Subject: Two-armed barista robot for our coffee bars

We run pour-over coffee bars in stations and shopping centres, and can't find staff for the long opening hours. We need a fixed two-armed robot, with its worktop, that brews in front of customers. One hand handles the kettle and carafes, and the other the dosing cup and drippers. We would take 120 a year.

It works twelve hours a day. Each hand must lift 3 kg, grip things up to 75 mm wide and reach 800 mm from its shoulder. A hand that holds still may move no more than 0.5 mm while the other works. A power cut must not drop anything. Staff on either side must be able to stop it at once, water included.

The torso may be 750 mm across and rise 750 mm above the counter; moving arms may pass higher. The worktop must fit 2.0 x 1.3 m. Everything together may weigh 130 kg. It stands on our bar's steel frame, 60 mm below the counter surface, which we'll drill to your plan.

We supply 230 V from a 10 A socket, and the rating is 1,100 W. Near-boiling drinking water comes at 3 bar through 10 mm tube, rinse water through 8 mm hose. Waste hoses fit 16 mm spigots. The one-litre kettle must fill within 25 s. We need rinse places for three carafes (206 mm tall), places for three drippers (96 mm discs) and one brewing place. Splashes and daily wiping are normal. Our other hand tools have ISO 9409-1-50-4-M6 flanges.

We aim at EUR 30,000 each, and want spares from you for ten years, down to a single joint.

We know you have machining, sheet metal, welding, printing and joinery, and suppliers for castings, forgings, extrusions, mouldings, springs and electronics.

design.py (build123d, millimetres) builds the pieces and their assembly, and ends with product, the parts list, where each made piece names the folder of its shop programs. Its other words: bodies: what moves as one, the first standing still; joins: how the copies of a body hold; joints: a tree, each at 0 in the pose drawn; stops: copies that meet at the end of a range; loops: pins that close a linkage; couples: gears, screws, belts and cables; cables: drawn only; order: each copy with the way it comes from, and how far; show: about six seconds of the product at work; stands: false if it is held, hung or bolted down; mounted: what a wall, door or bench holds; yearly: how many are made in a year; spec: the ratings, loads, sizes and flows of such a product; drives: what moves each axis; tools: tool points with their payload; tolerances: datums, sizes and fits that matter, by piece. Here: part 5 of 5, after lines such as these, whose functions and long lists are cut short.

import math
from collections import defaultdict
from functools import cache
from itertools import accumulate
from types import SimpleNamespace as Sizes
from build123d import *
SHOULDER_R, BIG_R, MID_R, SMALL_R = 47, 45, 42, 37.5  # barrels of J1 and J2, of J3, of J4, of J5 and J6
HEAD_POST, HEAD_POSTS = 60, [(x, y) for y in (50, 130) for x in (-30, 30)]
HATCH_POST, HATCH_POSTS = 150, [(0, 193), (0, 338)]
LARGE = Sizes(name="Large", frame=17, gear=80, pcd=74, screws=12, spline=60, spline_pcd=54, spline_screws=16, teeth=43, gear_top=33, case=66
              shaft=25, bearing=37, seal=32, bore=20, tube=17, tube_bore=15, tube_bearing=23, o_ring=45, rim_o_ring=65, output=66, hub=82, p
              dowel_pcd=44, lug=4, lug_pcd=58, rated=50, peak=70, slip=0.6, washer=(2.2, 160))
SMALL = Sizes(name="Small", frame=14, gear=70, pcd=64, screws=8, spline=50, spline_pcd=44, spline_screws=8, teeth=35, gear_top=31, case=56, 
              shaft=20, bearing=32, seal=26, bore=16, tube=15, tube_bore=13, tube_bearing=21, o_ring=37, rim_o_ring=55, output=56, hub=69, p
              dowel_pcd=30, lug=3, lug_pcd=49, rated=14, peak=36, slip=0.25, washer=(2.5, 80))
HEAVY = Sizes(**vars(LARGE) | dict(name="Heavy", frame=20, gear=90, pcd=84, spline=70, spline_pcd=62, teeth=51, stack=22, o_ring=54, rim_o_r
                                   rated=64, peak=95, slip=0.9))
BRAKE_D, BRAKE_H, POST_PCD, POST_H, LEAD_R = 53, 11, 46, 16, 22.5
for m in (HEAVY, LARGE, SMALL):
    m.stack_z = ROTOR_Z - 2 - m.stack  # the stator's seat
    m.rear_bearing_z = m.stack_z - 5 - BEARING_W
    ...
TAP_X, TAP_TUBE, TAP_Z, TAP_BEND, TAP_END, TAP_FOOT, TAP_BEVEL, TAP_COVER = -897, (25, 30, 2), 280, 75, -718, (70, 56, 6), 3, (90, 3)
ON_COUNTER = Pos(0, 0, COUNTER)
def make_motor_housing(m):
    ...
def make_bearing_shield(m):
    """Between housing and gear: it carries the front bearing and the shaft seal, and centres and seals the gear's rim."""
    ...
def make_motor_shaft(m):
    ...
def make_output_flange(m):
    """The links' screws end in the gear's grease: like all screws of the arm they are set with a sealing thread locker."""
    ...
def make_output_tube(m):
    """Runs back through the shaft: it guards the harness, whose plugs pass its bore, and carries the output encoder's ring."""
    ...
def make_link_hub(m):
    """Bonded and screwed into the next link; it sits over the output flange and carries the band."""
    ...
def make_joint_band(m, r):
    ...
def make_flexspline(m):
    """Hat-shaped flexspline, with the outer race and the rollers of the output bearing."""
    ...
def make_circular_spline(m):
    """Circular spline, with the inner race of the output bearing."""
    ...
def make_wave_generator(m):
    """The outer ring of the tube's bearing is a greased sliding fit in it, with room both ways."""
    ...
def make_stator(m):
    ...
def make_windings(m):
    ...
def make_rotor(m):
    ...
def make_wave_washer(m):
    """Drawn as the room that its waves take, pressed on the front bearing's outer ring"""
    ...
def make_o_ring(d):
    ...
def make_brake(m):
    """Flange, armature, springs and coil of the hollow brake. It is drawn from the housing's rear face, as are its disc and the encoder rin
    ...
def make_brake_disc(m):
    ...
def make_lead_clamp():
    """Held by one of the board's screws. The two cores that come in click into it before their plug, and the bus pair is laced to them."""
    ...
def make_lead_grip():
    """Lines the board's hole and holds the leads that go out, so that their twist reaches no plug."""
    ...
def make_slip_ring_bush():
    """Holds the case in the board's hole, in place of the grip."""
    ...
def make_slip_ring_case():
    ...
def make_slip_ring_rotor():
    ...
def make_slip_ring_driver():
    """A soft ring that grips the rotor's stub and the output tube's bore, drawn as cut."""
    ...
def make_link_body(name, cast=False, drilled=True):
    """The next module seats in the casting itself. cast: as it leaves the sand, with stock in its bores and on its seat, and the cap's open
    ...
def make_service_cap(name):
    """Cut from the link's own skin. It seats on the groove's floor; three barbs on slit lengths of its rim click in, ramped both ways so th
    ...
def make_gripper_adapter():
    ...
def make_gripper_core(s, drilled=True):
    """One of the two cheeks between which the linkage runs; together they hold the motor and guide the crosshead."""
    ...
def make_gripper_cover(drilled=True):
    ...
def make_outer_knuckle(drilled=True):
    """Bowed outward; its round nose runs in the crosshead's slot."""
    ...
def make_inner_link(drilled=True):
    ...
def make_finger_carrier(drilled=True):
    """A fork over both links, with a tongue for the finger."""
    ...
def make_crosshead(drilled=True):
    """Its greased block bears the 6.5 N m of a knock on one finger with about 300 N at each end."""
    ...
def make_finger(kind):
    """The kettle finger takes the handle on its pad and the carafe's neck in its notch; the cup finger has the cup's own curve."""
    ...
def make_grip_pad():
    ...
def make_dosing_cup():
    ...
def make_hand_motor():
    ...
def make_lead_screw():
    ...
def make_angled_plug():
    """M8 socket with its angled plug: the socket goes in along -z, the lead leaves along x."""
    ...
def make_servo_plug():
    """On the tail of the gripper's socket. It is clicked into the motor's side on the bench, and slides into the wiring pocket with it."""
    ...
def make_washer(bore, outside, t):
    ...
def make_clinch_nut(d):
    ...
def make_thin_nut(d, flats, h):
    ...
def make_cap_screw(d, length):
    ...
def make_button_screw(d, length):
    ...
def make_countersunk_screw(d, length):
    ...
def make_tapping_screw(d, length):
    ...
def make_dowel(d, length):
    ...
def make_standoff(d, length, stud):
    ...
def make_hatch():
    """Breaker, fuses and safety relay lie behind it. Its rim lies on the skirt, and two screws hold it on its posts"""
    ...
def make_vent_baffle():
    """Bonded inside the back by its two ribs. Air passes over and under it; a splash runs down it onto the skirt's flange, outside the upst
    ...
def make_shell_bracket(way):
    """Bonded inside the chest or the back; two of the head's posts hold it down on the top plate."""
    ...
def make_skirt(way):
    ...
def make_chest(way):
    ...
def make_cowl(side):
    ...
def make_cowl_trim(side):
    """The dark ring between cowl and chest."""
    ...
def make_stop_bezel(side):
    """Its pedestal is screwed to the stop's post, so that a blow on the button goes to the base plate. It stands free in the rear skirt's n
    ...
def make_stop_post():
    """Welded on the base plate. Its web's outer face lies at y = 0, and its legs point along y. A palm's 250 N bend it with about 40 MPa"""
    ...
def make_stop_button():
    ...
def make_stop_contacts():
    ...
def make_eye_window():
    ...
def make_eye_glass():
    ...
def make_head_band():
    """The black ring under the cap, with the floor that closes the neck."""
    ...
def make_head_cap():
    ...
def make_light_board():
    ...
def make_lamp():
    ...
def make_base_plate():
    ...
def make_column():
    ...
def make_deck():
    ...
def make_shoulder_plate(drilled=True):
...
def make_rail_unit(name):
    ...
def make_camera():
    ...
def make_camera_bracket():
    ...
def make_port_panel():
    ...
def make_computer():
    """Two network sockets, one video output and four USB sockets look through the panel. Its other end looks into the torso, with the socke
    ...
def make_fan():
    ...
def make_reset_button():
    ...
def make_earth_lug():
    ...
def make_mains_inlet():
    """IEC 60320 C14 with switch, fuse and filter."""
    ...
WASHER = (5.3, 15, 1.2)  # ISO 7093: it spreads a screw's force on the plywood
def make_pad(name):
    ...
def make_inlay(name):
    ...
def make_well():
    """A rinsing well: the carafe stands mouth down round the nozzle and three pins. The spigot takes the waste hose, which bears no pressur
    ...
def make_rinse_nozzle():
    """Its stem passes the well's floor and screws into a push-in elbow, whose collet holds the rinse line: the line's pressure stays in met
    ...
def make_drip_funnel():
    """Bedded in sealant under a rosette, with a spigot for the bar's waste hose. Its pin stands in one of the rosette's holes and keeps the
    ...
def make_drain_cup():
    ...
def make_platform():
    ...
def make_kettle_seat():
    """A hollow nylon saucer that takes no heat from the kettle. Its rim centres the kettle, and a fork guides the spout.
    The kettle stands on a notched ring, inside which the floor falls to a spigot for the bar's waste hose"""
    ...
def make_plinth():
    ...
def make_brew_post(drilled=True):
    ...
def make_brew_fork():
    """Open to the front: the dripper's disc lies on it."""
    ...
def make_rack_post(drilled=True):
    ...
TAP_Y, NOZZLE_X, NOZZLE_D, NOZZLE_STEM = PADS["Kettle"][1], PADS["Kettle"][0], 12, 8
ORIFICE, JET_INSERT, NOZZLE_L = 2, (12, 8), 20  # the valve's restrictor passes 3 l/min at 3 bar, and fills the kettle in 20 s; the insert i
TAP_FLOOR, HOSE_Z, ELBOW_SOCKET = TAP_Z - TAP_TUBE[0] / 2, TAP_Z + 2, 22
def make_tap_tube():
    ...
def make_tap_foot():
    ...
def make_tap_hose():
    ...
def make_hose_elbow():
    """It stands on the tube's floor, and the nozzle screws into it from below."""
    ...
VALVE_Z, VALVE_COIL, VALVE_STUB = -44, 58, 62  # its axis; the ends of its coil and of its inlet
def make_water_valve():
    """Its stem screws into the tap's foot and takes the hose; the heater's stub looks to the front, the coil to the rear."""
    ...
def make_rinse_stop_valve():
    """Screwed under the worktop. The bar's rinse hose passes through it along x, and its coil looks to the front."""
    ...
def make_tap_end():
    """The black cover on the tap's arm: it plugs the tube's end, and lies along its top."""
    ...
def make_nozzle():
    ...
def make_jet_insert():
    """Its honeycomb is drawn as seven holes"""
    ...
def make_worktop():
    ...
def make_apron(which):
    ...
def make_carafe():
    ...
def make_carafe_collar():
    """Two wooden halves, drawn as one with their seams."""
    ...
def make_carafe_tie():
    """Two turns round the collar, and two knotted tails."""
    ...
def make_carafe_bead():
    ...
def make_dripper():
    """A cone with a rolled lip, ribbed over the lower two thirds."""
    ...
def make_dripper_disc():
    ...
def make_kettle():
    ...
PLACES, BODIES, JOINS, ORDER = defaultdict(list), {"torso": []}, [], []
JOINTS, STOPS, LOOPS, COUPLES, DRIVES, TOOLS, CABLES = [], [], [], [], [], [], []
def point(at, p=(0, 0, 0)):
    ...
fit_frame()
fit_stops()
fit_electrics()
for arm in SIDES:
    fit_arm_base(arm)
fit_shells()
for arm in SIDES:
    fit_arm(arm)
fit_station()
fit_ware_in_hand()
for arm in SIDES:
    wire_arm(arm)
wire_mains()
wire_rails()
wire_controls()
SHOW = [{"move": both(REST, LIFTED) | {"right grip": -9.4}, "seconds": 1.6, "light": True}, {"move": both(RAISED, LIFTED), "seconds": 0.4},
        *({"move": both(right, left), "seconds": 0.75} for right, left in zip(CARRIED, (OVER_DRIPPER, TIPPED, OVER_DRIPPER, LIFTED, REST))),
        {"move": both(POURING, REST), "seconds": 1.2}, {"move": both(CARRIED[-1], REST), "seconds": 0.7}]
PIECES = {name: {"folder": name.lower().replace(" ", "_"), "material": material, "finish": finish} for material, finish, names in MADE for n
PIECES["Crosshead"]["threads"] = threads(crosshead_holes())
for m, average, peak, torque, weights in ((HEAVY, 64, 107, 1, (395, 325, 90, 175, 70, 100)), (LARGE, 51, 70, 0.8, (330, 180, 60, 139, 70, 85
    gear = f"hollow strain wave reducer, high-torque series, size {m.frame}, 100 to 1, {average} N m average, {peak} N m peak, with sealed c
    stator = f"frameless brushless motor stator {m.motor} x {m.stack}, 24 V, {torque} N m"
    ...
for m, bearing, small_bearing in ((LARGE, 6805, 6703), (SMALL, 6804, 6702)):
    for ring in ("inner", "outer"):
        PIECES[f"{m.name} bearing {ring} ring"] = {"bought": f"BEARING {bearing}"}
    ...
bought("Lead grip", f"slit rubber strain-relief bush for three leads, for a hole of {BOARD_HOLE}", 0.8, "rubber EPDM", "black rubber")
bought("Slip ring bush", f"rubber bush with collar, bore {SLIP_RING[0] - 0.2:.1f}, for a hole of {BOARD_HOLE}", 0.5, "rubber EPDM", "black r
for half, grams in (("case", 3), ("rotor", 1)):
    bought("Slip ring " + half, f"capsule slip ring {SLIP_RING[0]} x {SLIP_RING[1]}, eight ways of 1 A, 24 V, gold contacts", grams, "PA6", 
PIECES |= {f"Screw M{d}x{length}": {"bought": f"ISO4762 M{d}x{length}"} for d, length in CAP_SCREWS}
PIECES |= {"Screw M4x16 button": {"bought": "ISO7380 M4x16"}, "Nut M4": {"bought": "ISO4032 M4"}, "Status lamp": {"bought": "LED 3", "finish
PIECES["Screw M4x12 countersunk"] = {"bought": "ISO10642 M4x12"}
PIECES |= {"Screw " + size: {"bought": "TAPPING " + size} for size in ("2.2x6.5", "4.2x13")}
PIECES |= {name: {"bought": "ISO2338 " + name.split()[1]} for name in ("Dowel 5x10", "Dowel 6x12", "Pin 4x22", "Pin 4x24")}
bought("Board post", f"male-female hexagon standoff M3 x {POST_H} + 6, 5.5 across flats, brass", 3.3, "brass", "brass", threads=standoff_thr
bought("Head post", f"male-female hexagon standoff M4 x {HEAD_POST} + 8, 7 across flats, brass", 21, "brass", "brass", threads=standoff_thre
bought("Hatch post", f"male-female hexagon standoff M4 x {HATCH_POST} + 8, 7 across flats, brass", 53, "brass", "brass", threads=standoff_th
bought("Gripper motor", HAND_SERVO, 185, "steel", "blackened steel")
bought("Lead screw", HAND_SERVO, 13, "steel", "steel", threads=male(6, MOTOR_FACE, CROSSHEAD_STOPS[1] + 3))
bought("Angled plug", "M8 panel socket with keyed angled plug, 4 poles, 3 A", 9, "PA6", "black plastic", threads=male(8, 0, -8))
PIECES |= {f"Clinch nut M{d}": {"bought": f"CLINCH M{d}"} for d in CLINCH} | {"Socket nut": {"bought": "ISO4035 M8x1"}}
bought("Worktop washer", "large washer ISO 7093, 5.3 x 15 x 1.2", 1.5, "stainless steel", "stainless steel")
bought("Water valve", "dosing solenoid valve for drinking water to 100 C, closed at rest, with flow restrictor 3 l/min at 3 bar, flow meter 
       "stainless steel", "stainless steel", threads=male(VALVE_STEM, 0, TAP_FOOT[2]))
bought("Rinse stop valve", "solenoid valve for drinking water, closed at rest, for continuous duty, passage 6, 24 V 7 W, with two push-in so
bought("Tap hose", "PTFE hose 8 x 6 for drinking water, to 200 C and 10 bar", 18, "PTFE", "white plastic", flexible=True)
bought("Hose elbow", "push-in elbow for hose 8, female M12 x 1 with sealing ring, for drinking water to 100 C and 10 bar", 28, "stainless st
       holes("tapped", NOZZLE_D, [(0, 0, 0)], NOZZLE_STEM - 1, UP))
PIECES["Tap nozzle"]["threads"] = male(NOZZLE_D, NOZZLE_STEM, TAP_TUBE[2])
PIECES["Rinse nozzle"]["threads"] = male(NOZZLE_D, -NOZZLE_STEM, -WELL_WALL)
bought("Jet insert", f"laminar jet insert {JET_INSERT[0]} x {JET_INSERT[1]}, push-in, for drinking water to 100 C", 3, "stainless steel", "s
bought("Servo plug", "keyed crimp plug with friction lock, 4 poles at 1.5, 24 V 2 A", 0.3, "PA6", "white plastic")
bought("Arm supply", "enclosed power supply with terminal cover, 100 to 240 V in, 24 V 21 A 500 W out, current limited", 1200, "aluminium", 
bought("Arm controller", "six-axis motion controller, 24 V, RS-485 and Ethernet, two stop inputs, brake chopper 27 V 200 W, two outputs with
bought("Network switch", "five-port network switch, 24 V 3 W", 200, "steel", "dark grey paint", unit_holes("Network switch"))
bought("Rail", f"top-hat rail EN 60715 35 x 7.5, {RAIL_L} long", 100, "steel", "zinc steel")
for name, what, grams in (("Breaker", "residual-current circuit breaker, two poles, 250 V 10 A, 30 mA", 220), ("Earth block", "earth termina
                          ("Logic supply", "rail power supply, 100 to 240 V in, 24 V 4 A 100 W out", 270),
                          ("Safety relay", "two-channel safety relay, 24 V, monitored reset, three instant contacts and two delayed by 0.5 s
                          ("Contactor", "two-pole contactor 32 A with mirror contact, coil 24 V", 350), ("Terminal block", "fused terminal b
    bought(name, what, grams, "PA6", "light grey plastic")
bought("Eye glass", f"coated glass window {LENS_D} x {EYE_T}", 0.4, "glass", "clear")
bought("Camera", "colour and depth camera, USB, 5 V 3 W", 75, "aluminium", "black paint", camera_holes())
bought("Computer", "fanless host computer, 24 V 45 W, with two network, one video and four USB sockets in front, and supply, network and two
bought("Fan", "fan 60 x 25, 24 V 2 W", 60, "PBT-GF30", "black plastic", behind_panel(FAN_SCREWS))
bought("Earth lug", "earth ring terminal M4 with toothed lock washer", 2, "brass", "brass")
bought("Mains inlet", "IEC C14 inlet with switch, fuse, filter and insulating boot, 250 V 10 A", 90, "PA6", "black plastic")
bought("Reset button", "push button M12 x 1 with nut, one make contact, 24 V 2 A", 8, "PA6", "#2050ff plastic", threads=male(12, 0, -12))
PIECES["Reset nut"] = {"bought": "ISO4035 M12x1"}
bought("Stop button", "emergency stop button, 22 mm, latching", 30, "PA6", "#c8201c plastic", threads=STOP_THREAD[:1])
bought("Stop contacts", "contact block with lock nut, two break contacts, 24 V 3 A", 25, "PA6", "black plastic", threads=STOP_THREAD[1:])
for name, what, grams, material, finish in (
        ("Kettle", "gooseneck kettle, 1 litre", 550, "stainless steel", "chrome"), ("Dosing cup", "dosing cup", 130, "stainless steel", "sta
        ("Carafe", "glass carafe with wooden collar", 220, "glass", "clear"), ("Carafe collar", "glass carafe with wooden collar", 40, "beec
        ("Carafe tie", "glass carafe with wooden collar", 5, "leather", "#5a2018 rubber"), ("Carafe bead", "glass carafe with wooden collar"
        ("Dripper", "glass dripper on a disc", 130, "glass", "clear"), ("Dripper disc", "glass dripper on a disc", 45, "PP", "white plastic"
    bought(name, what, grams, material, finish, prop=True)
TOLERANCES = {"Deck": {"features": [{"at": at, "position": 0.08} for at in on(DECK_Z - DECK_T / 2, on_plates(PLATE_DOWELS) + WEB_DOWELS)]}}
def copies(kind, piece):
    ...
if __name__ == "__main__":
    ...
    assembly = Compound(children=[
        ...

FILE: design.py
        *copies("Lead clamp", make_lead_clamp()),  # Lead clamp
        *copies("Lead grip", make_lead_grip()),  # Lead grip
        *copies("Slip ring case", make_slip_ring_case()),  # Slip ring case
        *copies("Slip ring rotor", make_slip_ring_rotor()),  # Slip ring rotor
        *copies("Slip ring bush", make_slip_ring_bush()),  # Slip ring bush
        *copies("Slip ring driver", make_slip_ring_driver()),  # Slip ring driver
        *copies("Shoulder body", make_link_body("Shoulder")),  # Shoulder body
        *copies("Shoulder cap", make_service_cap("Shoulder")),  # Shoulder cap
        *copies("Upper arm body", make_link_body("Upper arm")),  # Upper arm body
        *copies("Upper arm cap", make_service_cap("Upper arm")),  # Upper arm cap
        *copies("Elbow body", make_link_body("Elbow")),  # Elbow body
        *copies("Elbow cap", make_service_cap("Elbow")),  # Elbow cap
        *copies("Forearm body", make_link_body("Forearm")),  # Forearm body
        *copies("Forearm cap", make_service_cap("Forearm")),  # Forearm cap
        *copies("Wrist body", make_link_body("Wrist")),  # Wrist body
        *copies("Wrist cap", make_service_cap("Wrist")),  # Wrist cap
        *copies("Gripper adapter", make_gripper_adapter()),  # Gripper adapter
        *copies("Gripper cover", make_gripper_cover()),  # Gripper cover
        *copies("Outer knuckle", make_outer_knuckle()),  # Outer knuckle
        *copies("Inner link", make_inner_link()),  # Inner link
        *copies("Finger carrier", make_finger_carrier()),  # Finger carrier
        *copies("Crosshead", make_crosshead()),  # Crosshead
        *copies("Lead screw", make_lead_screw()),  # Lead screw
        *copies("Angled plug", make_angled_plug()),  # Angled plug
        *copies("Gripper core", make_gripper_core(1)),  # Gripper core
        *copies("Gripper lid", make_gripper_core(-1)),  # Gripper lid
        *copies("Gripper motor", make_hand_motor()),  # Gripper motor
        *copies("Cup finger", make_finger("Cup")),  # Cup finger
        *copies("Kettle finger", make_finger("Kettle")),  # Kettle finger
        *copies("Front skirt", make_skirt(-1)),  # Front skirt
        *copies("Rear skirt", make_skirt(1)),  # Rear skirt
        *copies("Chest", make_chest(-1)),  # Chest
        *copies("Back", make_chest(1)),  # Back
        *copies("Left cowl", make_cowl("left")),  # Left cowl
        *copies("Left cowl trim", make_cowl_trim("left")),  # Left cowl trim
        *copies("Left stop bezel", make_stop_bezel("left")),  # Left stop bezel
        *copies("Right cowl", make_cowl("right")),  # Right cowl
        *copies("Right cowl trim", make_cowl_trim("right")),  # Right cowl trim
        *copies("Right stop bezel", make_stop_bezel("right")),  # Right stop bezel
        *copies("Stop button", make_stop_button()),  # Stop button
        *copies("Stop contacts", make_stop_contacts()),  # Stop contacts
        *copies("Eye window", make_eye_window()),  # Eye window
        *copies("Head band", make_head_band()),  # Head band
        *copies("Head cap", make_head_cap()),  # Head cap
        *copies("Light board", make_light_board()),  # Light board
        *copies("Base plate", make_base_plate()),  # Base plate
        *copies("Column", make_column()),  # Column
        *copies("Deck", make_deck()),  # Deck
        *copies("Shoulder plate", make_shoulder_plate()),  # Shoulder plate
        *copies("Shoulder web", make_shoulder_web()),  # Shoulder web
        *copies("Top plate", make_top_plate()),  # Top plate
        *copies("Rail", make_rail()),  # Rail
        *copies("Camera", make_camera()),  # Camera
        *copies("Camera bracket", make_camera_bracket()),  # Camera bracket
        *copies("Port panel", make_port_panel()),  # Port panel
        *copies("Computer", make_computer()),  # Computer
        *copies("Fan", make_fan()),  # Fan
        *copies("Mains inlet", make_mains_inlet()),  # Mains inlet
        *copies("Status lamp", make_lamp()),  # Status lamp
        *copies("Front panel", make_panel(-1)),  # Front panel
        *copies("Rear panel", make_panel(1)),  # Rear panel
        *copies("Arm supply", make_unit("Arm supply")),  # Arm supply
        *copies("Arm controller", make_unit("Arm controller")),  # Arm controller
        *copies("Network switch", make_unit("Network switch")),  # Network switch
        *copies("Breaker", make_rail_unit("Breaker")),  # Breaker
        *copies("Logic supply", make_rail_unit("Logic supply")),  # Logic supply
        *copies("Safety relay", make_rail_unit("Safety relay")),  # Safety relay
        *copies("Contactor", make_rail_unit("Contactor")),  # Contactor
        *copies("Terminal block", make_rail_unit("Terminal block")),  # Terminal block
        *copies("Worktop", make_worktop()),  # Worktop
        *copies("Front apron", make_apron("Front")),  # Front apron
        *copies("End apron", make_apron("End")),  # End apron
        *copies("Tray pad", make_pad("Tray")),  # Tray pad
        *copies("Brew pad", make_pad("Brew")),  # Brew pad
        *copies("Rack pad", make_pad("Rack")),  # Rack pad
        *copies("Shelf pad", make_pad("Shelf")),  # Shelf pad
        *copies("Rest pad", make_pad("Rest")),  # Rest pad
        *copies("Kettle pad", make_pad("Kettle")),  # Kettle pad
        *copies("Tray inlay", make_inlay("Tray")),  # Tray inlay
        *copies("Rack inlay", make_inlay("Rack")),  # Rack inlay
        *copies("Shelf inlay", make_inlay("Shelf")),  # Shelf inlay
        *copies("Rest inlay", make_inlay("Rest")),  # Rest inlay
        *copies("Well", make_well()),  # Well
        *copies("Drain cup", make_drain_cup()),  # Drain cup
        *copies("Platform", make_platform()),  # Platform
        *copies("Kettle seat", make_kettle_seat()),  # Kettle seat
        *copies("Brew post", make_brew_post()),  # Brew post
        *copies("Brew fork", make_brew_fork()),  # Brew fork
        *copies("Rack post", make_rack_post()),  # Rack post
        *copies("Tap tube", make_tap_tube()),  # Tap tube
        *copies("Tap foot", make_tap_foot()),  # Tap foot
        *copies("Tap end", make_tap_end()),  # Tap end
        *copies("Kettle", make_kettle()),  # Kettle
        *copies("Dosing cup", make_dosing_cup()),  # Dosing cup
        *copies("Carafe", make_carafe()),  # Carafe
        *copies("Carafe collar", make_carafe_collar()),  # Carafe collar
        *copies("Dripper", make_dripper()),  # Dripper
        *copies("Dripper disc", make_dripper_disc()),  # Dripper disc
        *copies("Tap nozzle", make_nozzle()),  # Tap nozzle
        *copies("Board post", make_standoff(3, POST_H, 6)),  # Board post
        *copies("Head post", make_standoff(4, HEAD_POST, 8)),  # Head post
        *copies("Screw M2x4", make_cap_screw(2, 4)),  # Screw M2x4
        *copies("Screw M3x6", make_cap_screw(3, 6)),  # Screw M3x6
        *copies("Screw M3x8", make_cap_screw(3, 8)),  # Screw M3x8
        *copies("Screw M3x10", make_cap_screw(3, 10)),  # Screw M3x10
        *copies("Screw M3x12", make_cap_screw(3, 12)),  # Screw M3x12
        *copies("Screw M3x20", make_cap_screw(3, 20)),  # Screw M3x20
        *copies("Screw M3x25", make_cap_screw(3, 25)),  # Screw M3x25
        *copies("Screw M3x30", make_cap_screw(3, 30)),  # Screw M3x30
        *copies("Screw M4x6", make_cap_screw(4, 6)),  # Screw M4x6
        *copies("Screw M4x8", make_cap_screw(4, 8)),  # Screw M4x8
        *copies("Screw M4x10", make_cap_screw(4, 10)),  # Screw M4x10
        *copies("Screw M4x12", make_cap_screw(4, 12)),  # Screw M4x12
        *copies("Screw M4x16", make_cap_screw(4, 16)),  # Screw M4x16
        *copies("Screw M5x10", make_cap_screw(5, 10)),  # Screw M5x10
        *copies("Screw M5x12", make_cap_screw(5, 12)),  # Screw M5x12
        *copies("Screw M5x16", make_cap_screw(5, 16)),  # Screw M5x16
        *copies("Screw M5x20", make_cap_screw(5, 20)),  # Screw M5x20
        *copies("Screw M5x30", make_cap_screw(5, 30)),  # Screw M5x30
        *copies("Screw M5x45", make_cap_screw(5, 45)),  # Screw M5x45
        *copies("Screw M6x12", make_cap_screw(6, 12)),  # Screw M6x12
        *copies("Screw M6x20", make_cap_screw(6, 20)),  # Screw M6x20
        *copies("Screw M5x50", make_cap_screw(5, 50)),  # Screw M5x50
        *copies("Screw M4x12 countersunk", make_countersunk_screw(4, 12)),  # Screw M4x12 countersunk
        *copies("Screw M4x16 button", make_button_screw(4, 16)),  # Screw M4x16 button
        *copies("Nut M4", make_thin_nut(4, 7, 3.2)),  # Nut M4
        *copies("Screw 2.2x6.5", make_tapping_screw(2.2, 6.5)),  # Screw 2.2x6.5
        *copies("Dowel 5x10", make_dowel(5, 10)),  # Dowel 5x10
        *copies("Dowel 6x12", make_dowel(6, 12)),  # Dowel 6x12
        *copies("Pin 4x22", make_dowel(4, 22)),  # Pin 4x22
        *copies("Pin 4x24", make_dowel(4, 24)),  # Pin 4x24
        *copies("Chest bracket", make_shell_bracket(-1)),  # Chest bracket
        *copies("Back bracket", make_shell_bracket(1)),  # Back bracket
        *copies("Earth lug", make_earth_lug()),  # Earth lug
        *copies("Heavy motor housing", make_motor_housing(HEAVY)),  # Heavy motor housing
        *copies("Heavy bearing shield", make_bearing_shield(HEAVY)),  # Heavy bearing shield
        *copies("Heavy output flange", make_output_flange(HEAVY)),  # Heavy output flange
        *copies("Heavy link hub", make_link_hub(HEAVY)),  # Heavy link hub
        *copies("Heavy flexspline", make_flexspline(HEAVY)),  # Heavy flexspline
        *copies("Heavy circular spline", make_circular_spline(HEAVY)),  # Heavy circular spline
        *copies("Heavy wave generator", make_wave_generator(HEAVY)),  # Heavy wave generator
        *copies("Heavy O-ring", make_o_ring(HEAVY.o_ring)),  # Heavy O-ring
        *copies("Heavy rim O-ring", make_o_ring(HEAVY.rim_o_ring)),  # Heavy rim O-ring
        *copies("Large wave washer", make_wave_washer(LARGE)),  # Large wave washer
        *copies("Small wave washer", make_wave_washer(SMALL)),  # Small wave washer
        *copies("Shoulder band", make_joint_band(HEAVY, SHOULDER_R)),  # Shoulder band
        *copies("Servo plug", make_servo_plug()),  # Servo plug
        *copies("Heavy motor shaft", make_motor_shaft(HEAVY)),  # Heavy motor shaft
        *copies("Heavy output tube", make_output_tube(HEAVY)),  # Heavy output tube
        *copies("Heavy stator", make_stator(HEAVY)),  # Heavy stator
        *copies("Heavy windings", make_windings(HEAVY)),  # Heavy windings
        *copies("Heavy rotor", make_rotor(HEAVY)),  # Heavy rotor
        *copies("Heavy brake", make_brake(HEAVY)),  # Heavy brake
        *copies("Heavy brake disc", make_brake_disc(HEAVY)),  # Heavy brake disc
        *copies("Clinch nut M3", make_clinch_nut(3)),  # Clinch nut M3
        *copies("Clinch nut M4", make_clinch_nut(4)),  # Clinch nut M4
        *copies("Socket nut", make_thin_nut(8, 13, 4)),  # Socket nut
        *copies("Hatch", make_hatch()),  # Hatch
        *copies("Hatch post", make_standoff(4, HATCH_POST, 8)),  # Hatch post
        *copies("Earth block", make_rail_unit("Earth block")),  # Earth block
        *copies("Reset button", make_reset_button()),  # Reset button
        *copies("Reset nut", make_thin_nut(12, 18, 6)),  # Reset nut
        *copies("Worktop washer", make_washer(*WASHER)),  # Worktop washer
        *copies("Water valve", make_water_valve()),  # Water valve
        *copies("Rinse stop valve", make_rinse_stop_valve()),  # Rinse stop valve
        *copies("Tap hose", make_tap_hose()),  # Tap hose
        *copies("Hose elbow", make_hose_elbow()),  # Hose elbow
        *copies("Drip funnel", make_drip_funnel()),  # Drip funnel
        *copies("Post plinth", make_plinth()),  # Post plinth
        *copies("Grip pad", make_grip_pad()),  # Grip pad
        *copies("Vent baffle", make_vent_baffle()),  # Vent baffle
        *copies("Eye glass", make_eye_glass()),  # Eye glass
        *copies("Stop post", make_stop_post()),  # Stop post
        *copies("Screw 4.2x13", make_tapping_screw(4.2, 13)),  # Screw 4.2x13
        *copies("Rinse nozzle", make_rinse_nozzle()),  # Rinse nozzle
        *copies("Jet insert", make_jet_insert()),  # Jet insert
        *copies("Carafe tie", make_carafe_tie()),  # Carafe tie
        *copies("Carafe bead", make_carafe_bead()),  # Carafe bead
    ])

product = {
    "name": "Dual-arm pour-over coffee robot", "yearly": 120, "pieces": PIECES, "bodies": BODIES, "joins": JOINS, "joints": JOINTS, "stops": STOPS, "loops": LOOPS, "couples": COUPLES,
    "drives": DRIVES, "tools": TOOLS, "cables": CABLES, "order": ORDER, "show": SHOW, "stands": False, "mounted": ["Base plate-1", "Worktop-1"], "tolerances": TOLERANCES,
    # 72 kg of robot, an estimate of 33 kg for worktop, fixtures and ware, and 8 kg that the cast links may add
    "spec": {"grams": 113000, "volts": 230, "watts": 1100,
             "flows": [{"of": "water", "bar": 3, "in": point(ON_COUNTER, (TAP_X, TAP_Y - VALVE_STUB + 2, VALVE_Z)), "out": point(ON_COUNTER, (NOZZLE_X, TAP_Y, TAP_FLOOR - NOZZLE_L + 2)), "bore": ORIFICE}]},
}
